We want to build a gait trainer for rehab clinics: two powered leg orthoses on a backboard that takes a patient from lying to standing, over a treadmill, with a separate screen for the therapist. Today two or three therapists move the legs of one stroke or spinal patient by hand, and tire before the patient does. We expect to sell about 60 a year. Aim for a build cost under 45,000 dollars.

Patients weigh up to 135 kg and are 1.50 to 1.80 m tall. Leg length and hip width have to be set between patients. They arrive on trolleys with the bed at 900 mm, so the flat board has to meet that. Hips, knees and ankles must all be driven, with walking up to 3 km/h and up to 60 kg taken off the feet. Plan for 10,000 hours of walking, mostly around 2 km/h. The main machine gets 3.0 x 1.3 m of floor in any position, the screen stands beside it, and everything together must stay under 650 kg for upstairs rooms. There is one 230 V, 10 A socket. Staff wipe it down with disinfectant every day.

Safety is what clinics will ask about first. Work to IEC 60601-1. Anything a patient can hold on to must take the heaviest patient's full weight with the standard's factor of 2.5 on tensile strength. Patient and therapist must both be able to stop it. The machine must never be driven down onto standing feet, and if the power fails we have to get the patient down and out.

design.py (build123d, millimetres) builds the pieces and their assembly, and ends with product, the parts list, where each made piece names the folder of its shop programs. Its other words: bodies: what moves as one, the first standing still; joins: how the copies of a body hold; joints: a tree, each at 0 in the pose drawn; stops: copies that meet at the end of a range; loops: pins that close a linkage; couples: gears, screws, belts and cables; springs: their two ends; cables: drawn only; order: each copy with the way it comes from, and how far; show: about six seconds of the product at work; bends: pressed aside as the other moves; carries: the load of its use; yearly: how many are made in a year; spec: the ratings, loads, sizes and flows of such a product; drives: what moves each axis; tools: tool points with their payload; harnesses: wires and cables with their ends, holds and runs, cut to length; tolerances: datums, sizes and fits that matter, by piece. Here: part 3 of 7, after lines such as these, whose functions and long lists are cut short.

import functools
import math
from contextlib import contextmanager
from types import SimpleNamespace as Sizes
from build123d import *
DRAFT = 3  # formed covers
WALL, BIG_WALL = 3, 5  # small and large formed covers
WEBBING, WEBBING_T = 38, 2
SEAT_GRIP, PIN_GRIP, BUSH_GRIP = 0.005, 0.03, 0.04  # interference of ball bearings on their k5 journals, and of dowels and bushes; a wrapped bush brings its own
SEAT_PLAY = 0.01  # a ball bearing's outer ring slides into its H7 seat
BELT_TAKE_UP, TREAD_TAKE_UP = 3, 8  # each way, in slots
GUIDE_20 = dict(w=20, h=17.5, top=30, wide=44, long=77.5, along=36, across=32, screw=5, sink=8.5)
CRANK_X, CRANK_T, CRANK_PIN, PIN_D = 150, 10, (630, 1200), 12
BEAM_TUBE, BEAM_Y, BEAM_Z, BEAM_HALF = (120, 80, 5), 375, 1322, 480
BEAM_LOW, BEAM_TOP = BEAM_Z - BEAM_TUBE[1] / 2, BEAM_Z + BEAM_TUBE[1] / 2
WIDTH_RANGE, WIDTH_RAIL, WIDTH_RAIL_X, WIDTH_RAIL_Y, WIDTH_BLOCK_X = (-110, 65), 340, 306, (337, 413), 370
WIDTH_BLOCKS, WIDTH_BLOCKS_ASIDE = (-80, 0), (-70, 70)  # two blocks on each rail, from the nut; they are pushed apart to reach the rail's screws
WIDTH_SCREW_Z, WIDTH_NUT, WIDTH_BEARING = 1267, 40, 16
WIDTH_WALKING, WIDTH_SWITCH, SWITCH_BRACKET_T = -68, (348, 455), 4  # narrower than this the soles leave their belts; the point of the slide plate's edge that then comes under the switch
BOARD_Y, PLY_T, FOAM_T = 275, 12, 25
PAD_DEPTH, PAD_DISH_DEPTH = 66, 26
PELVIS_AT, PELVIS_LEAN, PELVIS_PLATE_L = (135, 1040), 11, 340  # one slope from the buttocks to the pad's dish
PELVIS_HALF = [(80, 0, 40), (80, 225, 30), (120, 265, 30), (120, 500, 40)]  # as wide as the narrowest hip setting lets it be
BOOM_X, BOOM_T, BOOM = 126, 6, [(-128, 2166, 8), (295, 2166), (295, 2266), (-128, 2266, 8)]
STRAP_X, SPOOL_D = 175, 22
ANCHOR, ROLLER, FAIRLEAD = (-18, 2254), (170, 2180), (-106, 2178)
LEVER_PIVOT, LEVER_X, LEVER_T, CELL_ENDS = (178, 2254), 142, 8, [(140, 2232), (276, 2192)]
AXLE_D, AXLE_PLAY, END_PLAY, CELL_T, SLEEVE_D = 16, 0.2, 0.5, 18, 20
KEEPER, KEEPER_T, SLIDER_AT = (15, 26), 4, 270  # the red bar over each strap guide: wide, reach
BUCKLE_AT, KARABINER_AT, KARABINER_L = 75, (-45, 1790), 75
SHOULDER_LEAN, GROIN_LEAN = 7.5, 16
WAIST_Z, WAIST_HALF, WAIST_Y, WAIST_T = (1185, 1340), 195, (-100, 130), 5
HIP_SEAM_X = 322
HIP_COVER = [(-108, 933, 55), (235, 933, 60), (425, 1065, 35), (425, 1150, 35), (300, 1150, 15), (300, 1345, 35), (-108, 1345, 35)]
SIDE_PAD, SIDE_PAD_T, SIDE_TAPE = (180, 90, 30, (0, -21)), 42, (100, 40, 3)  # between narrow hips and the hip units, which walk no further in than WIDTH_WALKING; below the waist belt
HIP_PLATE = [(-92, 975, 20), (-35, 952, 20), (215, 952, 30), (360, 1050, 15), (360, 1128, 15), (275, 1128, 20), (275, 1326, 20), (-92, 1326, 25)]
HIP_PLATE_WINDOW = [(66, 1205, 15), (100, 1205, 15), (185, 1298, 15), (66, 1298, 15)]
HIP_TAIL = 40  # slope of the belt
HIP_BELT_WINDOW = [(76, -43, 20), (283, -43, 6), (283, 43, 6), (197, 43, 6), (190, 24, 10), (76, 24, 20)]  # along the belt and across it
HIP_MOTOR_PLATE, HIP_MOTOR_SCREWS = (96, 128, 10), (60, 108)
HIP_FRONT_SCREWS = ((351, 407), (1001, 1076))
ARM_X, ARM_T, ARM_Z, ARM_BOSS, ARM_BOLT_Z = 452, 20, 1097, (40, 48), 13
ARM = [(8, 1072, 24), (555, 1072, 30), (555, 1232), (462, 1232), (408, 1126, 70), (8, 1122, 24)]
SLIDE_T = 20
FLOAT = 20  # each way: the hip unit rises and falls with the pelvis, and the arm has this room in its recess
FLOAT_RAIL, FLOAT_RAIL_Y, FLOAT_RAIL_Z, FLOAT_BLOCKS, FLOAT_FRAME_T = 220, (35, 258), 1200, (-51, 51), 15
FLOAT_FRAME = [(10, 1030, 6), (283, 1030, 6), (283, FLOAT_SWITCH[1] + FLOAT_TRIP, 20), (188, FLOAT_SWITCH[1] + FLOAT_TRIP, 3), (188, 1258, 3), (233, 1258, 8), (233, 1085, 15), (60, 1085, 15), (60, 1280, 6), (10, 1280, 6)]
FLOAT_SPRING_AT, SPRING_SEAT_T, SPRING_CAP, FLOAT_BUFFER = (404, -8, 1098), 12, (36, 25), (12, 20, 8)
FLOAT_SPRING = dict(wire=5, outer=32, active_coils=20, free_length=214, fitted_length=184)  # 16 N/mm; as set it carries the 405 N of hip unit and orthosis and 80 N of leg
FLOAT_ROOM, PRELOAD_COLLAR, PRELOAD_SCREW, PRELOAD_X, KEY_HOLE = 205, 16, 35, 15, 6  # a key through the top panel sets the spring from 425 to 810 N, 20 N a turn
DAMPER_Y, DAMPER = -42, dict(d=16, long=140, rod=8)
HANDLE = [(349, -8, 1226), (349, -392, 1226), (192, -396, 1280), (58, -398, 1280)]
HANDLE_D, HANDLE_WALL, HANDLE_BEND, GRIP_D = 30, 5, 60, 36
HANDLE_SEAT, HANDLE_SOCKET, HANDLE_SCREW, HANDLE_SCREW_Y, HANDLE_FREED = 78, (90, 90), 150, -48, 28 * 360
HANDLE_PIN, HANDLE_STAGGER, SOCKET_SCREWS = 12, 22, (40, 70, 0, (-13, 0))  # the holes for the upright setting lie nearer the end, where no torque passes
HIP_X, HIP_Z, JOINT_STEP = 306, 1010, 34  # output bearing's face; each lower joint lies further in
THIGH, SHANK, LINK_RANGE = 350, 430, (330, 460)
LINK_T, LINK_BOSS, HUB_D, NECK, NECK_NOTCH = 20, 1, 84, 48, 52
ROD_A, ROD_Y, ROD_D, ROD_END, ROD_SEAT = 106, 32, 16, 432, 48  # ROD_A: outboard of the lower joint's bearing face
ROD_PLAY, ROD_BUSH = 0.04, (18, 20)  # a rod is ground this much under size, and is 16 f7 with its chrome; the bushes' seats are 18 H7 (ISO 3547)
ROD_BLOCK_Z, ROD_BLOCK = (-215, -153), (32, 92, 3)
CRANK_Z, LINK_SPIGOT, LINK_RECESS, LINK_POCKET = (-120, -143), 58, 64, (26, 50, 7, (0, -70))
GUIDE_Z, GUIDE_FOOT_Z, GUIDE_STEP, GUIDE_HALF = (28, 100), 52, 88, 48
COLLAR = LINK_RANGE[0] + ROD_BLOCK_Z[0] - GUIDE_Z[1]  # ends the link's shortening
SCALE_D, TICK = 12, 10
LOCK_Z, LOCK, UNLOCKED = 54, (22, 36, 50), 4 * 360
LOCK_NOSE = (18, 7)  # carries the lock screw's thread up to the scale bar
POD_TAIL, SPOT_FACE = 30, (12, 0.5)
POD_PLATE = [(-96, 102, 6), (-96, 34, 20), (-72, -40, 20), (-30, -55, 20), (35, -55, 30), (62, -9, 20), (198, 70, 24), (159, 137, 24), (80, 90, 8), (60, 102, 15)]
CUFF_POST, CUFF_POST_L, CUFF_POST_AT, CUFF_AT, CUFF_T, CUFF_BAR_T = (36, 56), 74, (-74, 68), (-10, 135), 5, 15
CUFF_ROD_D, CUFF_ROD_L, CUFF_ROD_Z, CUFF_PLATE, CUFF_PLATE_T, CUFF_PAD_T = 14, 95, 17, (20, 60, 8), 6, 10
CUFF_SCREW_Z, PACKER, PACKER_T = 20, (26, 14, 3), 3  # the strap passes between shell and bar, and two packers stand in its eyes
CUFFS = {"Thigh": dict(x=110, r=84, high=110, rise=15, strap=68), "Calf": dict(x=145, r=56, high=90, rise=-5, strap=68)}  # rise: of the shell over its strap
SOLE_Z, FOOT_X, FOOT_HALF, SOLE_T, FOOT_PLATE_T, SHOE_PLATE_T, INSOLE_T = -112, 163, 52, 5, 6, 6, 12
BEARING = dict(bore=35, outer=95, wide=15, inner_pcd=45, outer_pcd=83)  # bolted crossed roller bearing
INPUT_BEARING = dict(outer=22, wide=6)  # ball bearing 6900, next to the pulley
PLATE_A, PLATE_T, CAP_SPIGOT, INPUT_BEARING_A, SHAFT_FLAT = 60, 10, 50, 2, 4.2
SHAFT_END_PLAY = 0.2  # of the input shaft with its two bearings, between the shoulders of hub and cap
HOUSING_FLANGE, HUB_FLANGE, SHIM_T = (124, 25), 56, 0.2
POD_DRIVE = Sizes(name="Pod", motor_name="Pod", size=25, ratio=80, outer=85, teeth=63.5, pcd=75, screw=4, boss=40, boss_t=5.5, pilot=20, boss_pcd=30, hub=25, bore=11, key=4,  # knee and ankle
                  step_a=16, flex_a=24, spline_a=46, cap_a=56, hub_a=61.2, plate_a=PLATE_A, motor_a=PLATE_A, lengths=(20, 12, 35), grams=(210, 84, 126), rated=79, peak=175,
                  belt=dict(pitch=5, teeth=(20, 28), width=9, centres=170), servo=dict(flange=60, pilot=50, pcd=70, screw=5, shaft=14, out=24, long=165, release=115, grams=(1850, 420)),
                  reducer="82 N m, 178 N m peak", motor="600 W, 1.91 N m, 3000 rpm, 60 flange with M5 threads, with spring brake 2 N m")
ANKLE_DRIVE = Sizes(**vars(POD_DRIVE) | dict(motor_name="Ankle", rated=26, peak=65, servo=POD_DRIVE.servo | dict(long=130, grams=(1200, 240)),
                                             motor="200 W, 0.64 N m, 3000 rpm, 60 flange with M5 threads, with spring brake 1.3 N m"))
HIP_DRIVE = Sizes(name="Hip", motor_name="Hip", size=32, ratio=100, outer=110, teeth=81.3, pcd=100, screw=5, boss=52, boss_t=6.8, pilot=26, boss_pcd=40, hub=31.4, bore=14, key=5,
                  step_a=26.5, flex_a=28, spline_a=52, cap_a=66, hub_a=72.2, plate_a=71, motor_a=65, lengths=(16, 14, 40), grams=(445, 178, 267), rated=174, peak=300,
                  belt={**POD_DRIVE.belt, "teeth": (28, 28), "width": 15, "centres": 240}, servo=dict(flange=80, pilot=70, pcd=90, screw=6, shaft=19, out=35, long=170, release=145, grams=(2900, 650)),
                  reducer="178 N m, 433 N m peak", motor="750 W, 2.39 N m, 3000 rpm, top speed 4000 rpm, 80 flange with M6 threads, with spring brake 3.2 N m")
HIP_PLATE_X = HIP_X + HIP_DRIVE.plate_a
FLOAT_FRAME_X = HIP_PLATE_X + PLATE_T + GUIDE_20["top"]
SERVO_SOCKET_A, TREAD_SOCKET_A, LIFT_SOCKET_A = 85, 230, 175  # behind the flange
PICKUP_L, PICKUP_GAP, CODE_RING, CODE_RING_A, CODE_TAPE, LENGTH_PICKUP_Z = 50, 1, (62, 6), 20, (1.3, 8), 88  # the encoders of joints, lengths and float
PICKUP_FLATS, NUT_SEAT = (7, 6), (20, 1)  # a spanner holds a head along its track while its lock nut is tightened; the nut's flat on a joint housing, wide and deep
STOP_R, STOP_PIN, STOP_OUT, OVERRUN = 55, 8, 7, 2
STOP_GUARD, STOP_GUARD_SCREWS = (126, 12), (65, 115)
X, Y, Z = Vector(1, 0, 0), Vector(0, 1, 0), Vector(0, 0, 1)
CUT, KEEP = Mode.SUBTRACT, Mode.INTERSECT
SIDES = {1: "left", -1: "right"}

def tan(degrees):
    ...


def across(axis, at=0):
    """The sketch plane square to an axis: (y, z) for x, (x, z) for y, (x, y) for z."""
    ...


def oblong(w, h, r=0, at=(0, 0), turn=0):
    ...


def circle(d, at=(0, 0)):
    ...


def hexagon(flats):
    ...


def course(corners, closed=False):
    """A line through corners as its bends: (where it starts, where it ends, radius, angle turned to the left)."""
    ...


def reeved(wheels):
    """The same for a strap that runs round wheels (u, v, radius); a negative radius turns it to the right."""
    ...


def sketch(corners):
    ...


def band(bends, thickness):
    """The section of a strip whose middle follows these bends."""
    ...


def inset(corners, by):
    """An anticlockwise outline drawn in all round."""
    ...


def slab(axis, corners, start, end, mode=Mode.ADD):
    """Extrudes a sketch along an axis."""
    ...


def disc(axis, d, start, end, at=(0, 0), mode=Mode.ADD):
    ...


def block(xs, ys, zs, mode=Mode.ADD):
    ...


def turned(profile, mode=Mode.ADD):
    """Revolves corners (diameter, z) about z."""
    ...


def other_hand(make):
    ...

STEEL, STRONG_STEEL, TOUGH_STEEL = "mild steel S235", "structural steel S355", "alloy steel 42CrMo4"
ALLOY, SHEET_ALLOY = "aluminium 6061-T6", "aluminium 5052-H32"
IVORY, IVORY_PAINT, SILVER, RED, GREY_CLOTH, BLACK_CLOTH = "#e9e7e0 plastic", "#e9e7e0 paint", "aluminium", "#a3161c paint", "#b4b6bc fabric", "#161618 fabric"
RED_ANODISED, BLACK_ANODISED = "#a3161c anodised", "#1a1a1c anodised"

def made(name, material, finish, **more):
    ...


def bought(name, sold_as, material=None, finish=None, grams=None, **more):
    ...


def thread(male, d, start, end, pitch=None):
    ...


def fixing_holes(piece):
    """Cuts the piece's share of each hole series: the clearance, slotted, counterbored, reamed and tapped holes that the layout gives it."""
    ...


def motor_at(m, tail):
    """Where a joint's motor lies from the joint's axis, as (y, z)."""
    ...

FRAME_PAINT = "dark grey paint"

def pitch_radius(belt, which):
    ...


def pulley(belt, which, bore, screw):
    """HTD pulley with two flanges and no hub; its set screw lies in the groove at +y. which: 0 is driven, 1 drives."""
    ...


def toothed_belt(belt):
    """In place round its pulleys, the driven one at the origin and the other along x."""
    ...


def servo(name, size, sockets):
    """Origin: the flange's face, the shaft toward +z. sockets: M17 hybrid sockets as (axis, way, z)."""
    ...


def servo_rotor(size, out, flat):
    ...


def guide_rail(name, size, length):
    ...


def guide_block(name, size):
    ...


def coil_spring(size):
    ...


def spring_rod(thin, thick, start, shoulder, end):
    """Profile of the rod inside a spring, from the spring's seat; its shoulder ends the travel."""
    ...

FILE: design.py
def spool(start):
    """Profile of a flanged strap spool whose neck begins at this x."""
    a, b = STRAP_X - WEBBING / 2 - 1 - start, STRAP_X + WEBBING / 2 + 1 - start
    bore, rim = AXLE_D + AXLE_PLAY, SPOOL_D + 10
    return [(bore, 0), (SLEEVE_D, 0), (SLEEVE_D, a - 4), (rim, a - 4), (rim, a), (SPOOL_D, a), (SPOOL_D, b), (rim, b), (rim, b + 3), (rim - 2, b + 4), (bore, b + 4)]


STRAP_GUIDE, STRAP_ROLLER = spool(BOOM_X + BOOM_T), spool(LEVER_X + LEVER_T)
SPOOL_END, CELL_END = BOOM_X + BOOM_T + STRAP_GUIDE[-1][1] + END_PLAY, LEVER_X + LEVER_T + CELL_T + END_PLAY


@made("Strap guide", "acetal (POM)", "#e6e0c8 plastic")
def make_strap_guide():
    with BuildPart() as guide:
        turned(STRAP_GUIDE)
    return guide.part


@made("Strap spool", "acetal (POM)", "#e6e0c8 plastic")
def make_strap_spool():
    with BuildPart() as roller:
        turned(STRAP_ROLLER)
    return roller.part


KEEPER_SIDE = [(KEEPER_T, -9), (KEEPER_T, KEEPER[1], 3), (-WEBBING - 10, KEEPER[1], 2), (-WEBBING - 10, KEEPER[1] - 8, 2), (0, KEEPER[1] - 8, 1), (0, -9)]


@made("Strap keeper", ALLOY, RED_ANODISED)  # keeps a slack strap on its guide
def make_strap_keeper():
    with BuildPart() as keeper:
        slab("z", KEEPER_SIDE, -KEEPER[0] / 2, KEEPER[0] / 2)
        fixing_holes("Strap keeper")
    return keeper.part


def axle(name, start, end):
    with BuildPart() as bar:
        disc("z", AXLE_D, start, end)
        fixing_holes(name)
    return bar.part


@made("Strap axle", TOUGH_STEEL, "zinc steel")
def make_strap_axle():
    return axle("Strap axle", -SPOOL_END, SPOOL_END)


@made("Lever axle", TOUGH_STEEL, "zinc steel")
def make_lever_axle():
    return axle("Lever axle", -CELL_END, CELL_END)


@made("Spool stud", STRONG_STEEL, "zinc steel")
def make_spool_stud():
    return axle("Spool stud", 0, SPOOL_END - LEVER_X)


@made("Cell stud", STRONG_STEEL, "zinc steel")
def make_cell_stud():
    return axle("Cell stud", 0, CELL_END - LEVER_X)


@made("Sensing lever", STRONG_STEEL, "zinc steel")
def make_sensing_lever():
    with BuildPart() as lever:
        slab("x", inset([(*p, 0) for p in (ROLLER, LEVER_PIVOT, CELL_ENDS[0])], -AXLE_D), -LEVER_T / 2, LEVER_T / 2)
        fixing_holes("Sensing lever")
    return lever.part


CELL_L = math.dist(*CELL_ENDS)


@bought("Load cell", "tension link load cell 20 kN with eye ends and CAN amplifier", "steel", RED, 480)
def make_load_cell():
    with BuildPart() as cell:
        disc("x", 28, 18, CELL_L - 16, (0, 15))
        slab("z", oblong(CELL_L + 27, 27, 13.5, (CELL_L / 2, 0)), 0, CELL_T)
        for x in (0, CELL_L):
            disc("z", AXLE_D + 0.1, 0, CELL_T, (x, 0), CUT)
    return cell.part


def behind_pelvis(up):
    """A point of the pelvis plate's back, as (y, z)."""
    return tuple(Vector(PELVIS_AT) + Vector(FOAM_T + BOOM_T, up).rotate(Axis.Z, -PELVIS_LEAN))[:2]


PELVIS_ARM = [behind_pelvis(50), (200, 1080, 10), (300, 1292, 10), (315, 1292), (315, 1330), (250, 1330, 30), behind_pelvis(260)]
PELVIS_PAD = PELVIS_HALF + [(-x, *rest) for x, *rest in PELVIS_HALF[::-1]]
SKIVE_END = (BOARD_Y - PAD_DEPTH + PAD_DISH_DEPTH - PELVIS_AT[0]) / math.sin(math.radians(PELVIS_LEAN))  # where the cushion's face would meet the pad's


@made("Pelvis arm", STEEL, IVORY_PAINT)
def make_pelvis_arm():
    with BuildPart() as arm:
        slab("x", PELVIS_ARM, -CRANK_T / 2, CRANK_T / 2)
    return arm.part


@made("Pelvis plate", STEEL, IVORY_PAINT)
def make_pelvis_plate():
    with BuildPart() as plate:
        slab("y", inset([(x, min(z, PELVIS_PLATE_L), r) for x, z, r in PELVIS_PAD], 4), FOAM_T, FOAM_T + BOOM_T)
    return plate.part


@made("Pelvis cushion", "foam", "#80828c plastic")  # closed-cell; it carries pelvis and loins when the board lies flat, and its thinned end lies on the pad
def make_pelvis_cushion():
    with BuildPart() as cushion:
        slab("y", PELVIS_PAD, 0, FOAM_T)
        slab("x", [(0, SKIVE_END), (FOAM_T, SKIVE_END - FOAM_T / tan(PELVIS_LEAN)), (FOAM_T, SKIVE_END)], -200, 200, CUT)
    return cushion.part


# ================================================================ harness
def webbing(bends, width, thickness=WEBBING_T, axis="x", name=None):
    with BuildPart() as strap:
        slab(axis, band(bends, thickness), -width / 2, width / 2)
        fixing_holes(name)
    return strap.part


BAR_D = 9  # of the karabiner
WRAP, EYE = (SPOOL_D + WEBBING_T) / 2, (BAR_D + WEBBING_T) / 2
FALL = (Vector(FAIRLEAD) - X * WRAP - Vector(KARABINER_AT) + X * EYE).normalized()  # up the hanging strap
HOIST_STRAP = reeved([(ANCHOR[0] + 45, ANCHOR[1] - 8, 0), (*ANCHOR, -WRAP), (*ROLLER, -WRAP), (*FAIRLEAD, WRAP), (*KARABINER_AT, EYE),
                      *((*tuple(Vector(KARABINER_AT) + FALL * up + FALL.cross(Z) * (r + WEBBING_T + 0.2 - EYE))[:2], -r) for up, r in ((36, 20), (290, 0)))])  # the tail lies back on the strap
SHOULDER_DROP = round((KARABINER_AT[1] - KARABINER_L - WAIST_Z[1]) / math.cos(math.radians(SHOULDER_LEAN)))
BELT_FACES = (WAIST_Y[0] - WEBBING_T / 2, WAIST_Y[1] + WEBBING_T / 2)
SHOULDER_STRAP = reeved([(BELT_FACES[0], -SHOULDER_DROP - 70, 0), (BELT_FACES[0] + 200, 30 - SHOULDER_DROP, -200), (KARABINER_AT[0], 0, -EYE), (BELT_FACES[1] - 200, 120 - SHOULDER_DROP, -200), (BELT_FACES[1], -SHOULDER_DROP - 70, 0)])
GROIN_STRAP = course([(BELT_FACES[0], 0), (BELT_FACES[0], -355, 95), (BELT_FACES[1], -355, 95), (BELT_FACES[1], 0)])
WAIST_LINE = inset([(-WAIST_HALF, WAIST_Y[0], 45), (WAIST_HALF, WAIST_Y[0], 45), (WAIST_HALF, WAIST_Y[1], 45), (-WAIST_HALF, WAIST_Y[1], 45)], WAIST_T / 2)
WAIST_BELT = course([(60, WAIST_LINE[0][1]), *WAIST_LINE[1:], WAIST_LINE[0], (-60, WAIST_LINE[0][1])])


@made("Hoist strap", "fabric", GREY_CLOTH)
def make_hoist_strap():
    return webbing(HOIST_STRAP, WEBBING)


@made("Shoulder strap", "fabric", GREY_CLOTH)
def make_shoulder_strap():
    return webbing(SHOULDER_STRAP, WEBBING)


@made("Groin strap", "fabric", "#8e9096 fabric")
def make_groin_strap():
    return webbing(GROIN_STRAP, WEBBING)


@made("Waist belt", "fabric", "#9a9ca3 fabric")
def make_waist_belt():
    return webbing(WAIST_BELT, WAIST_Z[1] - WAIST_Z[0], WAIST_T, "z")


@made("Waist strap", "fabric", GREY_CLOTH)
def make_waist_strap():
    with BuildPart() as strap:
        Box(180, WEBBING_T, WEBBING)
    return strap.part


def buckle(thick, slot, nip):
    with BuildPart() as case:
        slab("y", oblong(WEBBING + 16, 66, 9), -thick / 2, thick / 2)
        fillet(case.edges().filter_by(Plane.XZ), 3)
        Box(WEBBING + 1, slot, 70, mode=CUT)
        for s in SIDES:  # the cam and its anvil pinch the webbing
            disc("x", 5, -WEBBING / 2 - 1, WEBBING / 2 + 1, (s * (nip + 5) / 2, 0))
    return case.part


@bought("Hoist buckle", "quick-release cam buckle for 38 mm webbing, 10 kN", "steel", "black plastic", 95)
def make_hoist_buckle():
    return buckle(26, 6, 2 * WEBBING_T - 0.4)

@bought("Hoist buckle release", "quick-release cam buckle for 38 mm webbing, 10 kN", "acetal", "#d5281e plastic", 5)
def make_hoist_buckle_release():
    with BuildPart() as button:
        slab("x", oblong(16, 32, 4), -3, 3)
    return button.part


@bought("Strap slider", "webbing keeper loop for 38 mm webbing", "acetal", "#c9cacc plastic", 3)  # holds the strap's tail
def make_strap_slider():
    with BuildPart() as slider:
        slab("z", oblong(WEBBING + 7, 11, 3), -6, 6)
        Box(WEBBING + 1, 2 * WEBBING_T - 0.2, 12, mode=CUT)
    return slider.part


@bought("Harness buckle", "cam buckle for 38 mm webbing", "acetal", "black plastic", 25)
def make_harness_buckle():
    return buckle(14, 4, WEBBING_T - 0.6)


@bought("Karabiner", "screw-gate karabiner for 38 mm webbing, 22 kN", "steel", "chrome", 110)
def make_karabiner():
    half = WEBBING / 2 + 13
    lean = half * tan(SHOULDER_LEAN)
    path = (Plane.XZ * sketch([(-half, 0, 11), (-half, lean - KARABINER_L, 11), (half, -lean - KARABINER_L, 11), (half, 0, 11)])).outer_wire()
    with BuildPart() as ring:
        with BuildSketch(Plane(path @ 0, z_dir=path % 0)):
            Circle(BAR_D / 2)
        sweep(path=path)
    return ring.part


@bought("Karabiner sleeve", "screw-gate karabiner for 38 mm webbing, 22 kN", "aluminium", "#c8202c paint", 12)
def make_karabiner_sleeve():
    with BuildPart() as sleeve:
        turned([(BAR_D, -21), (14, -21), (18, -17), (18, 17), (14, 21), (BAR_D, 21)])
    return sleeve.part


# ================================================================ hip unit
@bought("Width rail", "profile rail and carriage 20, standard, 340 long, 17.8 kN", "bearing steel", "ground steel", 750)
def make_width_rail():
    return guide_rail("Width rail", GUIDE_20, WIDTH_RAIL)


@bought("Width rail block", "profile rail and carriage 20, standard, 340 long, 17.8 kN", "bearing steel", "ground steel", 300)
def make_width_rail_block():
    return guide_block("Width rail block", GUIDE_20)


WIDTH_SET = "self-locking lead screw Tr12 x 3 with machined ends and bronze block nut"
WIDTH_ENDS = (WIDTH_RANGE[0] - WIDTH_NUT / 2, WIDTH_RANGE[1] + WIDTH_NUT / 2)


@bought("Width screw", WIDTH_SET, "steel", "bright steel", 190)
def make_width_screw():
    with BuildPart() as screw:
        disc("x", 12, WIDTH_ENDS[0] + 0.1, WIDTH_ENDS[1] - 0.1)
        disc("x", 7.95, WIDTH_ENDS[0] - WIDTH_BEARING, WIDTH_ENDS[1] + 30)
        slab("x", hexagon(6), WIDTH_ENDS[1] + 30, WIDTH_ENDS[1] + 48)
    return screw.part


@bought("Width nut", WIDTH_SET, "bronze", "bronze", 230)
def make_width_nut():
    with BuildPart() as nut:
        block((-WIDTH_NUT / 2, WIDTH_NUT / 2), (-15, 15), (-15, 12))
        disc("x", 12.1, -30, 30, mode=CUT)
        fixing_holes("Width nut")
    return nut.part


@made("Width screw bearing", "brass C360", "brass")
def make_width_screw_bearing():
    with BuildPart() as bearing:
        block((-WIDTH_BEARING / 2, WIDTH_BEARING / 2), (-15, 15), (-9, BEAM_LOW - WIDTH_SCREW_Z))
        fixing_holes("Width screw bearing")
    return bearing.part


SWITCH_BRACKET = [(BEAM_Y + (BEAM_TUBE[0] + SWITCH_BRACKET_T) / 2, BEAM_Z + 4), (BEAM_Y + (BEAM_TUBE[0] + SWITCH_BRACKET_T) / 2, BEAM_LOW - 8, 1.5 * SWITCH_BRACKET_T), (WIDTH_SWITCH[1] + 14, BEAM_LOW - 8)]


@made("Switch bracket", STEEL, "zinc steel")
def make_switch_bracket():
    return webbing(course(SWITCH_BRACKET), 44, SWITCH_BRACKET_T, name="Switch bracket")


@made("Slide plate", STRONG_STEEL, FRAME_PAINT)
def make_slide_plate():
    inner = WIDTH_BLOCK_X + WIDTH_BLOCKS[0] - 30
    with BuildPart() as plate:
        slab("z", [(inner, 313, 6), (ARM_X + ARM_T + 8, 313, 6), (ARM_X + ARM_T + 8, 562, 6), (ARM_X - 12, 562, 6), (335, 440, 20), (inner, 440, 6)], 0, SLIDE_T)
        fixing_holes("Slide plate")
    return plate.part


@made("Side arm", STRONG_STEEL, FRAME_PAINT)
def make_side_arm():
    with BuildPart() as arm:
        slab("x", ARM, -ARM_T / 2, ARM_T / 2)
        fixing_holes("Side arm")
    return arm.part


FLOAT_GUIDE = "profile rail and carriage 20, standard, 220 long, 17.8 kN"


@bought("Float rail", FLOAT_GUIDE, "bearing steel", "ground steel", 485)
def make_float_rail():
    return guide_rail("Float rail", GUIDE_20, FLOAT_RAIL)


@bought("Float rail block", FLOAT_GUIDE, "bearing steel", "ground steel", 300)
def make_float_rail_block():
    return guide_block("Float rail block", GUIDE_20)


@made("Float frame", STRONG_STEEL, FRAME_PAINT)
def make_float_frame():
    with BuildPart() as frame:
        slab("x", FLOAT_FRAME, -FLOAT_FRAME_T / 2, FLOAT_FRAME_T / 2)
        fixing_holes("Float frame")
    return frame.part


@made("Arm boss", STEEL, FRAME_PAINT)
def make_arm_boss():
    with BuildPart() as boss:
        slab("x", oblong(*ARM_BOSS, 4), FLOAT_FRAME_X + FLOAT_FRAME_T - ARM_X, 0)
        fixing_holes("Arm boss")
    return boss.part


DAMPER_REACH = DAMPER_Y - FLOAT_SPRING_AT[1] - 12


@made("Spring seat", STEEL, FRAME_PAINT)
def make_spring_seat():
    out, back, r = FLOAT_FRAME_X + FLOAT_FRAME_T - FLOAT_SPRING_AT[0], FLOAT_FRAME[0][0] - FLOAT_SPRING_AT[1], FLOAT_SPRING["outer"] / 2
    with BuildPart() as seat:
        slab("z", [(-r, DAMPER_REACH, 10), (r, DAMPER_REACH, 10), (out, -r, 20), (out, back), (-r, back, 10)], -SPRING_SEAT_T / 2, SPRING_SEAT_T / 2)
        fixing_holes("Spring seat")
    return seat.part


@made("Spring cap", ALLOY, SILVER)
def make_spring_cap():
    with BuildPart() as cap:
        block((HIP_PLATE_X + PLATE_T - FLOAT_SPRING_AT[0], PRELOAD_X + 8), (DAMPER_REACH, SPRING_CAP[0] / 2), (-SPRING_CAP[1] / 2, SPRING_CAP[1] / 2))
        fixing_holes("Spring cap")
    return cap.part


FLOAT_ROD = spring_rod(*FLOAT_BUFFER[:2], -SPRING_SEAT_T - FLOAT - FLOAT_BUFFER[2], FLOAT + FLOAT_BUFFER[2], FLOAT_ROOM)


@made("Float rod", "stainless steel 303", "stainless steel")
def make_float_rod():
    return turned_piece(FLOAT_ROD, "Float rod")


@made("Float spring", "spring steel", "zinc steel")
def make_float_spring():
    return coil_spring(FLOAT_SPRING)


@made("Preload collar", "brass C360", "brass")
def make_preload_collar():
    r = FLOAT_SPRING["outer"] / 2
    with BuildPart() as collar:
        block((-r, PRELOAD_X + 4), (-r, r), (-PRELOAD_COLLAR / 2, PRELOAD_COLLAR / 2))
        fixing_holes("Preload collar")
    return collar.part


@bought("Preload screw, locking patch", f"ISO4026 M8x{PRELOAD_SCREW}")  # turned by a key; it has no joint of its own
def make_preload_screw():
    return make_screw("Set", 8, PRELOAD_SCREW)


FLOAT_DAMPER = "hydraulic damper 16 x 140, stroke 60, 1.2 N s/mm both ways, studs M8"


@bought("Float damper", FLOAT_DAMPER, "steel", "black paint", 95, threads=[thread(True, 8, (0, 0, FLOAT_ROOM), (0, 0, FLOAT_ROOM + 14))])
def make_float_damper():
    d, mouth, rod = DAMPER["d"], FLOAT_ROOM - DAMPER["long"], DAMPER["rod"] + 0.1
    return turned_piece([(rod, mouth), (d, mouth), (d, FLOAT_ROOM), (8, FLOAT_ROOM), (8, FLOAT_ROOM + 14), (0, FLOAT_ROOM + 14), (0, FLOAT_ROOM - 30), (rod, FLOAT_ROOM - 30)])


@bought("Float damper rod", FLOAT_DAMPER, "steel", "chrome", 65, threads=[thread(True, 8, (0, 0, 0), (0, 0, -2 * SPRING_SEAT_T))])
def make_float_damper_rod():
    rod, end = DAMPER["rod"], FLOAT_ROOM - 60
    return turned_piece([(0, -2 * SPRING_SEAT_T), (8, -2 * SPRING_SEAT_T), (8, 0), (15, 0), (15, 5), (rod, 5), (rod, end), (0, end)])


@bought("Float buffer", "polyurethane rubber buffer sleeve 11.5 x 20 x 8", "rubber", "white plastic", 2)
def make_float_buffer():
    return make_spacer(FLOAT_BUFFER[0] - 0.5, *FLOAT_BUFFER[1:])


def pilot_slot(size, at, turn):
    """The opening in which a motor's pilot moves as its belt is tightened."""
    d = size["pilot"] + 0.3
    return oblong(d + 2 * BELT_TAKE_UP, d, d / 2, at, turn)


@made("Hip plate", ALLOY, SILVER)
def make_hip_plate():
    belt_window = Pos(0, HIP_Z) * Rot(0, 0, HIP_TAIL) * sketch(HIP_BELT_WINDOW)
    with BuildPart() as plate:
        slab("x", HIP_PLATE, -PLATE_T / 2, PLATE_T / 2)
        for window in (circle(CAP_SPIGOT + 0.3, (0, HIP_Z)), belt_window, HIP_PLATE_WINDOW):
            slab("x", window, -PLATE_T, PLATE_T, CUT)
        fixing_holes("Hip plate")
    return plate.part


@made("Hip motor plate", ALLOY, SILVER)  # screwed on from inboard, so that belt and motor are changed with the hip unit in place
def make_hip_motor_plate():
    with BuildPart() as plate:
        slab("z", oblong(*HIP_MOTOR_PLATE), 0, HIP_DRIVE.plate_a - HIP_DRIVE.motor_a)
        Hole((HIP_DRIVE.servo["pilot"] + 0.3) / 2)
        fixing_holes("Hip motor plate")
    return plate.part


@made("Pod plate", ALLOY, SILVER)
def make_pod_plate():
    with BuildPart() as plate:
        slab("x", POD_PLATE, -PLATE_T / 2, PLATE_T / 2)
        for window in (circle(CAP_SPIGOT + 0.3), pilot_slot(POD_DRIVE.servo, motor_at(POD_DRIVE, POD_TAIL), POD_TAIL)):
            slab("x", window, -PLATE_T, PLATE_T, CUT)
        fixing_holes("Pod plate")
    return plate.part


def hip_front(x):
    """y of the hip cover's front face, which leans back with its draft."""
    return HIP_COVER[0][0] + (x - HIP_SEAM_X) * tan(DRAFT)


def hip_top(x):
    return HIP_COVER[-1][1] - (x - HIP_SEAM_X) * tan(DRAFT)


@made("Cover block", ALLOY, SILVER)  # straddles the hip plate's front edge
def make_cover_block():
    a, b = HIP_FRONT_SCREWS[0][0] - 9, HIP_FRONT_SCREWS[0][1] + 9
    inner, outer, edge = HIP_PLATE_X - 0.3, HIP_PLATE_X + PLATE_T, HIP_PLATE[0][0] - 0.5
    with BuildPart() as piece:
        slab("z", [(a, hip_front(a) + WALL), (b, hip_front(b) + WALL), (b, -84, 3), (outer + 12, -84, 3), (outer + 12, -72, 3), (outer, -72), (outer, edge), (inner, edge), (inner, -84), (a, -84, 3)], -5, 5)
        fixing_holes("Cover block")
    return piece.part


@bought("Notch filler", "self-adhesive PE foam strip 13 x 13, 50 long", "PE foam", "white plastic", 1)  # shuts the inner cover's notch against fingers
def make_notch_filler():
    with BuildPart() as filler:
        disc("x", HOUSING_FLANGE[0] + 26, -6.5, 6.5)
        disc("x", HOUSING_FLANGE[0], -6.5, 6.5, mode=CUT)
        block((-6.5, 6.5), (1 - NECK_NOTCH / 2, NECK_NOTCH / 2 - 1), (-100, 0), Mode.INTERSECT)
    return filler.part


@bought("Side pad tape", "self-adhesive hook and loop tape 40 wide, 100 long, 3 thick when closed", "fabric", BLACK_CLOTH, 4)  # both halves drawn as one; they part when the pad is taken off
def make_side_pad_tape():
    with BuildPart() as tape:
        slab("x", oblong(*SIDE_TAPE[:2]), 0, SIDE_TAPE[2])
    return tape.part


@made("Side pad", "foam", "#80828c plastic")  # closed-cell
def make_side_pad():
    with BuildPart() as pad:
        slab("x", oblong(*SIDE_PAD), -SIDE_PAD_T, 0)
        fillet(pad.edges().group_by(Axis.X)[0], 15)
    return pad.part


@made("Handle socket", ALLOY, SILVER)
def make_handle_socket():
    with BuildPart() as socket:
        Box(2 * (HIP_PLATE_X - HANDLE[0][0]), *HANDLE_SOCKET)
        fixing_holes("Handle socket")
    return socket.part


SLEEVE_SEAT = 8
SLEEVE_L = HIP_COVER[-1][1] - HANDLE[0][2] - HANDLE_SOCKET[1] // 2 + SLEEVE_SEAT


@bought("Handle sleeve", f"aluminium spacer sleeve 12.5 x 18 x {SLEEVE_L}", "aluminium", SILVER, 29)  # leads the handle's screw down through the cover
def make_handle_sleeve():
    return make_spacer(HANDLE_PIN + 0.5, HANDLE_PIN + 6, SLEEVE_L)


@bought("Handle screw", "stainless flat knurled thumb screw M12 x 150, class A2-70", "stainless steel", "chrome", 180, threads=[thread(True, HANDLE_PIN, (0, 0, 19 - HANDLE_SCREW), (0, 0, -HANDLE_SCREW))])
def make_handle_screw():
    return turned_piece([(0, -HANDLE_SCREW), (HANDLE_PIN - 2, -HANDLE_SCREW), (HANDLE_PIN, 1 - HANDLE_SCREW), (HANDLE_PIN, 0), (36, 0, 1), (36, 6, 1), (0, 6)])


def handle_tube(outer, inner, start, name=None):
    with BuildPart() as tube:
        with BuildLine() as path:
            FilletPolyline(Vector(HANDLE[0]) - Y * start, *HANDLE[1:], radius=HANDLE_BEND)
        with BuildSketch(Plane(Vector(HANDLE[0]) - Y * start, z_dir=Y)):
            Circle(outer / 2)
            Circle(inner / 2, mode=CUT)
        sweep(path=path.wire())
        fixing_holes(name)
    return tube.part


@made("Left handle", TOUGH_STEEL, "zinc steel")
def make_left_handle():
    return handle_tube(HANDLE_D, HANDLE_D - 2 * HANDLE_WALL, 0, "Left handle")


@made("Right handle", TOUGH_STEEL, "zinc steel")
def make_right_handle():
    return other_hand(make_left_handle)


@bought("Left grip", "NBR foam grip tube 30 x 36, cut to 570", "foam", "black rubber", 35)
def make_left_grip():
    return handle_tube(GRIP_D, HANDLE_D, HANDLE[0][1] - HIP_COVER[0][0] + 1)


@bought("Right grip", "NBR foam grip tube 30 x 36, cut to 570", "foam", "black rubber", 35)
def make_right_grip():
    return other_hand(make_left_grip)


@bought("Handle plug", "domed metal tube plug for 30 x 5 tube", "steel", "chrome", 9)
def make_handle_plug():
    bore = HANDLE_D - 2 * HANDLE_WALL - 0.1
    return turned_piece([(0, 0), (bore - 3, 0), (bore - 3, -10), (bore - 1, -10), (bore, -9), (bore, 0), (HANDLE_D, 0), (HANDLE_D, 2, 1.5), (0, 2)])


@bought("Aerial", "panel aerial 2.4 GHz, hole 16, with U.FL lead", "plastic", "black plastic", 20, threads=[thread(True, 16, (0, 0, 0), (0, 0, -11), 1)])
def make_aerial():
    return turned_piece([(0, -11), (16, -11), (16, 0), (22, 0), (20, 36, 6), (0, 36)])


@bought("Stop button", "emergency stop button, hole 22, head 30, twist release, 2 NC", "plastic", "#d5281e plastic", 45, threads=[thread(True, 22, (0, 0, 0), (0, 0, -14), 1)])
def make_stop_button():
    with BuildPart() as button:
        turned([(0, -42), (20, -42), (20, -14), (22, -14), (22, 0), (29, 0), (29, 14), (33, 14), (33, 36, 5), (0, 36)])
    return button.part


@bought("Panel socket", "circular panel socket M17, hole 16", "brass", "chrome", 24, threads=[thread(True, 16, (0, 0, 0), (0, 0, -11), 1)])
def make_panel_socket():
    with BuildPart() as socket:
        turned([(0, -14), (14, -14), (14, -11), (16, -11), (16, 0), (22, 0), (22, 3), (15, 3), (15, 14), (0, 14)])
    return socket.part


@bought("Panel plug", "circular cable plug M17, push-pull", "brass", "chrome", 38)
def make_panel_plug():
    with BuildPart() as plug:
        turned([(0, 14), (15, 14), (15, 4), (21, 4), (21, 22), (18, 24), (18, 40), (13, 48), (0, 48)])
    return plug.part


def panel_nut(d):
    with BuildPart() as nut:
        slab("z", hexagon(d + 4), 0, 4)
        Hole(d / 2)
    return nut.part


@bought("Button nut", "panel nut M22 x 1", "brass", "chrome", 7, threads=[thread(False, 22, (0, 0, 0), (0, 0, 4), 1)])
def make_button_nut():
    return panel_nut(22)


@bought("Socket nut", "panel nut M16 x 1", "brass", "chrome", 5, threads=[thread(False, 16, (0, 0, 0), (0, 0, 4), 1)])
def make_socket_nut():
    return panel_nut(16)


# ================================================================ joint module: z runs outboard from the output bearing's face
def housing_profile(m):
    (flange, thick), body, cup, top = HOUSING_FLANGE, m.outer + 11, round(m.teeth + 2.6), m.plate_a - 2
    return [(96, 0), (flange - 1, 0), (flange, 0.5), (flange, thick), (body, thick), (body, top), (m.outer + 1, top), (m.outer, top - 0.5), (m.outer, m.spline_a), (cup, m.spline_a),
            (cup, m.step_a), (72, m.step_a), (72, BEARING["wide"]), (BEARING["outer"], BEARING["wide"]), (BEARING["outer"], 0.5)]


def hub_profile(m):
    spigot, seat, a = BEARING["bore"] - 0.02, BEARING["wide"] + SHIM_T, m.flex_a
    return [(0, -4), (34, -4), (spigot, -3.5), (spigot, seat), (HUB_FLANGE, seat), (HUB_FLANGE, a - 1), (m.boss, a - 1), (m.boss, a - SHIM_T), (m.pilot - 0.02, a - SHIM_T), (m.pilot - 0.02, a + 4.6),
            (m.pilot - 0.8, a + 5), (16.6, a + 5), (16 + SEAT_PLAY, a + 4.7), (16 + SEAT_PLAY, a), (13.5, a), (13.5, a - 4), (0, a - 8)]


def cap_profile(m):
    cup, room, seat, end = round(m.teeth + 2.6), round(m.hub + 5), m.plate_a + INPUT_BEARING_A, m.plate_a + PLATE_T
    bore, shoulder = INPUT_BEARING["outer"], seat + INPUT_BEARING["wide"]
    return [(cup, m.cap_a), (m.outer - 1, m.cap_a), (m.outer - 0.04, m.cap_a + 0.5), (m.outer - 0.04, m.plate_a), (CAP_SPIGOT, m.plate_a), (CAP_SPIGOT, end - 0.5), (CAP_SPIGOT - 1, end),
            (bore - 3, end), (bore - 3, shoulder), (bore + SEAT_PLAY, shoulder), (bore + SEAT_PLAY, seat + 0.3), (bore + 0.6, seat), (room, seat), (room, m.cap_a + 1), (cup, m.cap_a + 1)]


def shaft_profile(m):
    a, seat, end = m.flex_a, m.plate_a + INPUT_BEARING_A, pulley_a(m) + m.belt["width"] + 5.5
    shoulder, journal = a + SHAFT_END_PLAY + 5, seat + INPUT_BEARING["wide"]
    return [(0, a), (7.2, a), (8 + SEAT_GRIP, a + 0.4), (8 + SEAT_GRIP, shoulder), (10, shoulder), (10, m.spline_a - 8), (m.bore + 3, m.spline_a - 6), (m.bore + 3, m.spline_a), (m.bore - 0.02, m.spline_a),
            (m.bore - 0.02, seat - 1), (10.9, seat), (10 + SEAT_GRIP, seat), (10 + SEAT_GRIP, journal), (9.98, journal + 1), (9.98, end - 0.5), (9, end), (0, end)]


def pulley_a(m):
    """The belt, 3 further out, passes 2 above the heads of the reducer's screws."""
    return m.plate_a + PLATE_T + m.screw - 1


def shaft_flat(m):
    return pulley_a(m) + 2.5, pulley_a(m) + 2.5 + m.belt["width"]


def key_seat(m):
    """DIN 6885: the key's length, its middle along the shaft, and the height of the seat's floor."""
    return m.cap_a - m.spline_a, (m.spline_a + m.cap_a) / 2 + 1, (m.bore - m.key - 1) / 2


def turned_piece(profile, name=None):
    with BuildPart() as piece:
        turned(profile)
        fixing_holes(name)
    return piece.part


def joint_housing(m):
    rim = HOUSING_FLANGE[0] / 2
    with BuildPart() as housing:
        turned(housing_profile(m))
        block((rim - NUT_SEAT[1], rim), (-rim, rim), (CODE_RING_A - NUT_SEAT[0] / 2, HOUSING_FLANGE[1]), CUT)
        fixing_holes(f"{m.name} joint housing")
    return housing.part


def input_shaft(m):
    long, at, floor = key_seat(m)
    with BuildPart() as shaft:
        turned(shaft_profile(m))
        slab("y", oblong(m.key, long, m.key / 2, (0, at)), floor, m.bore, CUT)
        block((-6, 6), (SHAFT_FLAT, 8), shaft_flat(m), CUT)
    return shaft.part


@made("Hip joint housing", ALLOY, BLACK_ANODISED)
def make_hip_joint_housing():
    return joint_housing(HIP_DRIVE)


@made("Hip output hub", "steel C45", "blackened steel")
def make_hip_output_hub():
    return turned_piece(hub_profile(HIP_DRIVE), "Hip output hub")


@made("Hip input cap", ALLOY, SILVER)
def make_hip_input_cap():
    return turned_piece(cap_profile(HIP_DRIVE), "Hip input cap")


@made("Hip input shaft", "steel C45", "blackened steel")
def make_hip_input_shaft():
    return input_shaft(HIP_DRIVE)


@made("Pod joint housing", ALLOY, BLACK_ANODISED)
def make_pod_joint_housing():
    return joint_housing(POD_DRIVE)


@made("Pod output hub", "steel C45", "blackened steel")
def make_pod_output_hub():
    return turned_piece(hub_profile(POD_DRIVE), "Pod output hub")


@made("Pod input cap", ALLOY, SILVER)
def make_pod_input_cap():
    return turned_piece(cap_profile(POD_DRIVE), "Pod input cap")


@made("Pod input shaft", "steel C45", "blackened steel")
def make_pod_input_shaft():
    return input_shaft(POD_DRIVE)


CROSSED_ROLLER = "sealed bolted crossed roller bearing 35 x 95 x 15, plain holes in both rings, static 22.3 kN"


@bought("Output bearing outer ring", CROSSED_ROLLER, "bearing steel", "ground steel", 371)
def make_output_bearing_outer_ring():
    with BuildPart() as ring:
        turned([(66, 0), (BEARING["outer"], 0), (BEARING["outer"], BEARING["wide"]), (66, BEARING["wide"]), (66, 10.5), (72, 7.5), (66, 4.5)])
        fixing_holes("Output bearing outer ring")
    return ring.part


@bought("Output bearing inner ring", CROSSED_ROLLER, "bearing steel", "ground steel", 249)
def make_output_bearing_inner_ring():
    with BuildPart() as ring:
        turned([(BEARING["bore"], 0), (65.8, 0), (65.8, 4.5), (71.8, 7.5), (65.8, 10.5), (65.8, BEARING["wide"]), (BEARING["bore"], BEARING["wide"])])
        fixing_holes("Output bearing inner ring")
    return ring.part


def friction_shim(name, bore, outer):
    """Diamond-coated foil, which gives a screwed flange four times the grip of bare steel."""
    profile = [(bore + 0.2, 0), (outer, 0), (outer, SHIM_T), (bore + 0.2, SHIM_T)]
    bought(name, f"diamond friction shim {bore} x {outer} x {SHIM_T}, 8 holes", "steel", "grey steel", round(0.0055 * SHIM_T * (outer ** 2 - bore ** 2), 1))(functools.partial(turned_piece, profile, name))


def make_circular_spline(m):
    return turned_piece([(m.teeth + 0.1, m.spline_a), (m.outer, m.spline_a, 0.8), (m.outer, m.cap_a, 0.8), (m.teeth + 0.1, m.cap_a)], f"{m.name} circular spline")


def make_flexspline(m):
    d, a = m.teeth - 0.5, m.flex_a
    return turned_piece([(m.pilot, a, 0.6), (d, a, 3), (d, m.cap_a), (d - 2, m.cap_a), (d - 2, a + 1, 2), (m.boss, a + 1), (m.boss, a + m.boss_t), (m.pilot, a + m.boss_t)], f"{m.name} flexspline")


def make_wave_generator(m):
    d, face = round(0.95 * m.teeth, 1), m.cap_a - 0.3
    with BuildPart() as plug:
        turned([(m.bore, m.spline_a, 0.6), (d, m.spline_a), (d, face), (d - 6, face), (d - 6, face - 3), (d - 10, face - 3), (d - 10, face), (m.hub, face), (m.hub, m.hub_a), (m.bore, m.hub_a)])
        block((-m.key / 2, m.key / 2), (0, key_seat(m)[2] + m.key + 0.3), (m.spline_a, m.hub_a), CUT)
        disc("x", 4, 0, m.hub, (0, (m.cap_a + m.hub_a) / 2), CUT)
    return plug.part


def make_key(m):
    with BuildPart() as key:
        slab("y", oblong(m.key, key_seat(m)[0], m.key / 2), 0, m.key)
    return key.part


def bearing_ring(inner, outer, wide=5):
    with BuildPart() as ring:
        turned([(inner, 0.3), (inner + 0.6, 0), (outer - 0.6, 0), (outer, 0.3), (outer, wide - 0.3), (outer - 0.6, wide), (inner + 0.6, wide), (inner, wide - 0.3)])
    return ring.part


@bought("Pilot bearing inner ring", "BEARING 688")
def make_pilot_bearing_inner_ring():
    return bearing_ring(8, 10.6)


@bought("Pilot bearing outer ring", "BEARING 688")
def make_pilot_bearing_outer_ring():
    return bearing_ring(10.7, 16)


@bought("Input bearing inner ring", "BEARING 6900")
def make_input_bearing_inner_ring():
    return bearing_ring(10, 13.8, INPUT_BEARING["wide"])


@bought("Input bearing outer ring", "BEARING 6900")
def make_input_bearing_outer_ring():
    return bearing_ring(13.9, **INPUT_BEARING)


def buy_drive(m):
    """The bought parts of one size of joint."""
    def buy(part, sold_as, material, finish, grams, make, *sizes, **more):
        bought(f"{m.name} {part}", sold_as, material, finish, grams, **more)(functools.partial(make, *sizes))

    reducer, grub = f"strain wave reducer, size {m.size} high-torque cup with keyed hub, ratio {m.ratio}, {m.reducer}", (m.cap_a + m.hub_a) / 2
    buy("circular spline", reducer, "cast iron", "grey steel", m.grams[0], make_circular_spline, m)
    buy("flexspline", reducer, "alloy steel", "bright steel", m.grams[1], make_flexspline, m)
    buy("wave generator", reducer, "bearing steel", "bright steel", m.grams[2], make_wave_generator, m, threads=[thread(False, 4, (m.bore / 2, 0, grub), (m.hub / 2, 0, grub))])
    buy("key", f"parallel key DIN 6885 A {m.key} x {m.key} x {key_seat(m)[0]}", "steel", "bright steel", round(0.007 * m.key ** 2 * key_seat(m)[0], 1), make_key, m)
    friction_shim(f"{m.name} flexspline shim", m.pilot, m.boss)
    wide = m.belt["width"]
    for which, (part, bore) in enumerate((("input pulley", 10), ("motor pulley", m.servo["shaft"]))):
        teeth, r = m.belt["teeth"][which], pitch_radius(m.belt, which)
        buy(part, f"timing pulley HTD 5M, {teeth} teeth, belt {wide}, bore {bore}", "aluminium", SILVER, round(0.002 * (wide + 5) * (4 * r * r - bore * bore)), pulley, m.belt, which, bore, m.screw,
            threads=[thread(False, m.screw, (0, bore / 2, wide / 2 + 2.5), (0, round(r) - 3, wide / 2 + 2.5))])
    long = 2 * m.belt["centres"] + m.belt["pitch"] * sum(m.belt["teeth"]) // 2
    buy("belt", f"timing belt HTD 5M, {long} long, {wide} wide", "rubber", "black rubber", round(0.004 * long * wide), toothed_belt, m.belt)


def buy_motor(m):
    name, sold_as = f"{m.motor_name} motor", f"servo motor 48 V {m.motor} and hand release, absolute multi-turn encoder and CANopen drive with two sensor outlets fused at 0.5 A"
    bought(name, sold_as, "aluminium and steel", "black paint", m.servo["grams"][0])(functools.partial(servo, name, m.servo, [("y", way, -SERVO_SOCKET_A) for way in SIDES]))
    bought(f"{name} rotor", sold_as, "steel", "bright steel", m.servo["grams"][1])(functools.partial(servo_rotor, m.servo, m.servo["out"], 1))


def threaded_pickup():
    flats, long = PICKUP_FLATS
    with BuildPart() as barrel:
        turned([(0, 0), (6.5, 0), (8, 0.8), (8, PICKUP_L), (0, PICKUP_L)])
        for s in SIDES:
            block((-4, 4), sorted((s * flats / 2, s * 5)), (PICKUP_L - long, PICKUP_L), CUT)
    return barrel.part


for pickup, kind in (("Encoder head", "absolute magnetic encoder read head M8 x 50, gap 0.3 to 1.7, with spanner flats and CAN lead"),
                     ("Limit switch", "two-wire inductive limit switch M8 x 50, 24 V, range 2, normally open, with lead"),
                     ("Width switch", "two-wire inductive limit switch M8 x 50, 24 V, range 2, normally closed, with lead")):
    bought(pickup, kind, "stainless steel", "chrome", 15, threads=[thread(True, 8, (0, 0, 0), (0, 0, PICKUP_L))])(threaded_pickup)


@bought("Code ring", "magnetic code ring 56 x 62 x 6", "steel", "blackened steel", 20)  # on the joint's output: against the motor's encoder it tells the torque, and a broken belt
def make_code_ring():
    return make_spacer(HUB_FLANGE + 0.05, *CODE_RING)


def make_code_tape(length):
    with BuildPart() as tape:
        slab("x", oblong(CODE_TAPE[1], length), -CODE_TAPE[0], 0)
    return tape.part


for tape, travel in (("Length tape", LINK_RANGE[1] - LINK_RANGE[0]), ("Float tape", 2 * FLOAT)):
    bought(tape, f"self-adhesive magnetic code tape 8 x {travel + 10}", "steel", "blackened steel", round(0.05 * travel))(functools.partial(make_code_tape, travel + 10))
for drive in (HIP_DRIVE, POD_DRIVE):
    buy_drive(drive)
for drive in (HIP_DRIVE, POD_DRIVE, ANKLE_DRIVE):
    buy_motor(drive)
friction_shim("Link shim", BEARING["bore"], HUB_FLANGE)


# ================================================================ links
LINK_FACES, CRANK_FOOT = (-LINK_BOSS - LINK_T, -LINK_BOSS), [ROD_A - JOINT_STEP + SHIM_T + u for u in (-14, 14)]  # x = 0 lies on the output bearing's shim
CRANK_SIDE = [(LINK_FACES[0], -80), (LINK_FACES[0], CRANK_Z[0] - 4, 16), (CRANK_FOOT[0], CRANK_Z[1], 12), (CRANK_FOOT[0], ROD_BLOCK_Z[1]), (CRANK_FOOT[1], ROD_BLOCK_Z[1]),
              (CRANK_FOOT[1], CRANK_Z[1] + 14, 16), (LINK_FACES[1], CRANK_Z[0] + 14, 12), (LINK_FACES[1], -80)]


def link_hub(end, play=0):
    """The outline of the hub and neck that all links share."""
    with BuildSketch(mode=Mode.PRIVATE) as side:
        Circle(HUB_D / 2 + play)
        Rectangle(NECK + 2 * play, -end, align=(Align.CENTER, Align.MAX))
        fillet([v for v in side.vertices() if abs(abs(v.X) - NECK / 2 - play) < 0.01 and v.Y > -HUB_D / 2], 12 - play)
    return side.face()


def link_faces():
    inner = LINK_FACES[0]
    disc("x", LINK_SPIGOT, -LINK_BOSS, 0)
    disc("x", BEARING["bore"] + 0.02, -5, 0, mode=CUT)
    slab("x", oblong(*LINK_POCKET), inner, inner + 6, CUT)
    disc("x", LINK_RECESS, inner, inner + 1, mode=CUT)


@made("Cranked link", "aluminium 7075-T6", SILVER)
def make_cranked_link():
    with BuildPart() as link:
        slab("x", link_hub(CRANK_SIDE[0][1]), *LINK_FACES)
        slab("y", CRANK_SIDE, -NECK / 2, NECK / 2)
        link_faces()
        fixing_holes("Cranked link")
    return link.part


@made("Ankle link", ALLOY, SILVER)
def make_ankle_link():
    with BuildPart() as link:
        slab("x", link_hub(SOLE_Z), *LINK_FACES)
        link_faces()
        fixing_holes("Ankle link")
    return link.part


def stop_guard(name):  # the ring round each hub: it turns with the link, and the stop pins run in its groove
    (d, thick), face, groove = STOP_GUARD, LINK_FACES[1], STOP_PIN + 3
    with BuildPart() as guard:
        disc("x", d, face - thick, face)
        fillet(guard.edges().filter_by(GeomType.CIRCLE).sort_by(Axis.X)[0], 1.5)
        with BuildSketch(across("x", face)):
            Circle(STOP_R + groove / 2)
            Circle(STOP_R - groove / 2, mode=CUT)
            split(bisect_by=across("y", 0.65 * STOP_R))
        extrude(amount=-STOP_OUT, mode=CUT)
        slab("x", link_hub(-d, 0.3), face - thick, face, CUT)
        fixing_holes(name)
    return guard.part


@made("Stop guard", "PA12", "black plastic")
def make_stop_guard():
    return stop_guard("Stop guard")


@made("Hip stop guard", "PA12", IVORY)
def make_hip_stop_guard():
    return stop_guard("Hip stop guard")


@made("Rod block", ALLOY, SILVER)
def make_rod_block():
    with BuildPart() as clamp:
        slab("z", oblong(*ROD_BLOCK), *ROD_BLOCK_Z)
        fixing_holes("Rod block")
    return clamp.part


ROD_L = ROD_END + ROD_BLOCK_Z[0] + ROD_SEAT

@made("Guide rod", TOUGH_STEEL, "chrome")
def make_guide_rod():
    with BuildPart() as rod:
        disc("z", ROD_D - ROD_PLAY, 0, ROD_L)
        fixing_holes("Guide rod")
    return rod.part


@bought("Rod bush", "wrapped PTFE-lined plain bush 16 x 18 x 20", "steel", "bronze", 8)
def make_rod_bush():
    return make_spacer(ROD_D + 0.03, ROD_BUSH[0] + BUSH_GRIP, ROD_BUSH[1])  # pressed in, its bore is 15.99 to 16.06


ROD_CAP = [(6.6, -10), (20, -10), (22, -9), (22, 0), (6.6, 0)]


@made("Rod cap", ALLOY, RED_ANODISED)  # ends the link's extension
def make_rod_cap():
    with BuildPart() as cap:
        turned(ROD_CAP)
    return cap.part


SCALE_L = LINK_RANGE[1] + ROD_BLOCK_Z[0] - LOCK_Z + 9
LOCK_HOLES = [LOCK_Z - ROD_BLOCK_Z[0] - length for length in range(LINK_RANGE[0], LINK_RANGE[1] + 1, TICK)]
TICKS = [z + 4.5 * TICK for z in LOCK_HOLES]


@made("Scale bar", ALLOY, SILVER)
def make_scale_bar():
    half = SCALE_D / 2
    with BuildPart() as bar:
        block((-half, half), (-half, half), (-SCALE_L, 0))
        for z in TICKS:
            block((half - 0.3, half), (-half, half), (z - 0.5, z + 0.5), CUT)
        fixing_holes("Scale bar")
    return bar.part


@bought("Rod collar", "polyurethane rubber buffer sleeve 15.5 x 22 x 15", "rubber", "white plastic", 3)
def make_rod_collar():
    with BuildPart() as collar:
        turned([(ROD_D - 0.5, -COLLAR), (22, -COLLAR), (22, 0), (ROD_D - 0.5, 0)])
    return collar.part


@made("Guide block", ALLOY, SILVER)
def make_guide_block():
    foot, inner, outer = PLATE_A + PLATE_T, GUIDE_STEP, ROD_A + ROD_BLOCK[0] / 2
    with BuildPart() as guide:
        slab("y", [(foot, GUIDE_FOOT_Z), (inner, GUIDE_FOOT_Z), (inner, GUIDE_Z[0]), (outer, GUIDE_Z[0]), (outer, GUIDE_Z[1]), (foot, GUIDE_Z[1])], -GUIDE_HALF, GUIDE_HALF)
        fixing_holes("Guide block")
    return guide.part


@made("Lock block", ALLOY, RED_ANODISED)
def make_lock_block():
    with BuildPart() as lock:
        slab("x", oblong(*LOCK[1:], 6), 0, LOCK[0])
        disc("x", LOCK_NOSE[0] - 0.04, -LOCK_NOSE[1], 0)
        fixing_holes("Lock block")
    return lock.part


LOCK_SCREW, DOG_D, DOG_L = 35, 7, 5


@bought("Lock screw", "stainless wing screw M10 x 35 with dog point", "stainless steel", "chrome", 80, threads=[thread(True, 10, (0, 0, 0), (0, 0, -LOCK_SCREW))])
def make_lock_screw():
    with BuildPart() as screw:
        turned([(0, -LOCK_SCREW - DOG_L), (DOG_D, -LOCK_SCREW - DOG_L, 1), (DOG_D, -LOCK_SCREW), (9.4, -LOCK_SCREW), (10, 0.3 - LOCK_SCREW), (10, 0), (24, 0), (24, 12), (16, 18), (16, 32, 3), (0, 32)])
        slab("y", [(-8, 14), (8, 14), (22, 22, 4), (22, 36, 5), (-22, 36, 5), (-22, 22, 4)], -4, 4)
    return screw.part


def cuff_side(cuff):
    """x of the face that a cuff's bar is screwed to."""
    return CUFFS[cuff]["x"] + CUFFS[cuff]["r"] + CUFF_T + PACKER_T


def cuff_home(cuff, joint):
    """How far a cuff slides out to meet its post."""
    return cuff_side(cuff) + CUFF_BAR_T + CUFF_POST_L - HIP_X + joint * JOINT_STEP - PLATE_A


@made("Cuff post", ALLOY, SILVER)
def make_cuff_post():
    with BuildPart() as post:
        slab("x", oblong(*CUFF_POST), -CUFF_POST_L, 0)
        fixing_holes("Cuff post")
    return post.part


CUFF_ROD = [(0, -CUFF_BAR_T), (CUFF_ROD_D - 1, -CUFF_BAR_T), (CUFF_ROD_D + 0.05, 1 - CUFF_BAR_T), (CUFF_ROD_D + 0.05, -0.5), (CUFF_ROD_D - 0.1, 0), (CUFF_ROD_D - 0.1, CUFF_ROD_L - 1), (CUFF_ROD_D - 2, CUFF_ROD_L), (0, CUFF_ROD_L)]


@made("Cuff rod", TOUGH_STEEL, "chrome")
def make_cuff_rod():
    with BuildPart() as rod:
        turned(CUFF_ROD)
    return rod.part


@bought("Cuff screw", "stainless thumb screw M6 x 12 with brass tip", "stainless steel", "chrome", 23, threads=[thread(True, 6, (0, 0, 0), (0, 0, -12))])
def make_cuff_screw():
    with BuildPart() as screw:
        turned([(0, -12), (5, -12), (6, -11.5), (6, 0), (12, 0), (12, 10), (18, 10, 1), (18, 15, 1), (0, 15)])
    return screw.part
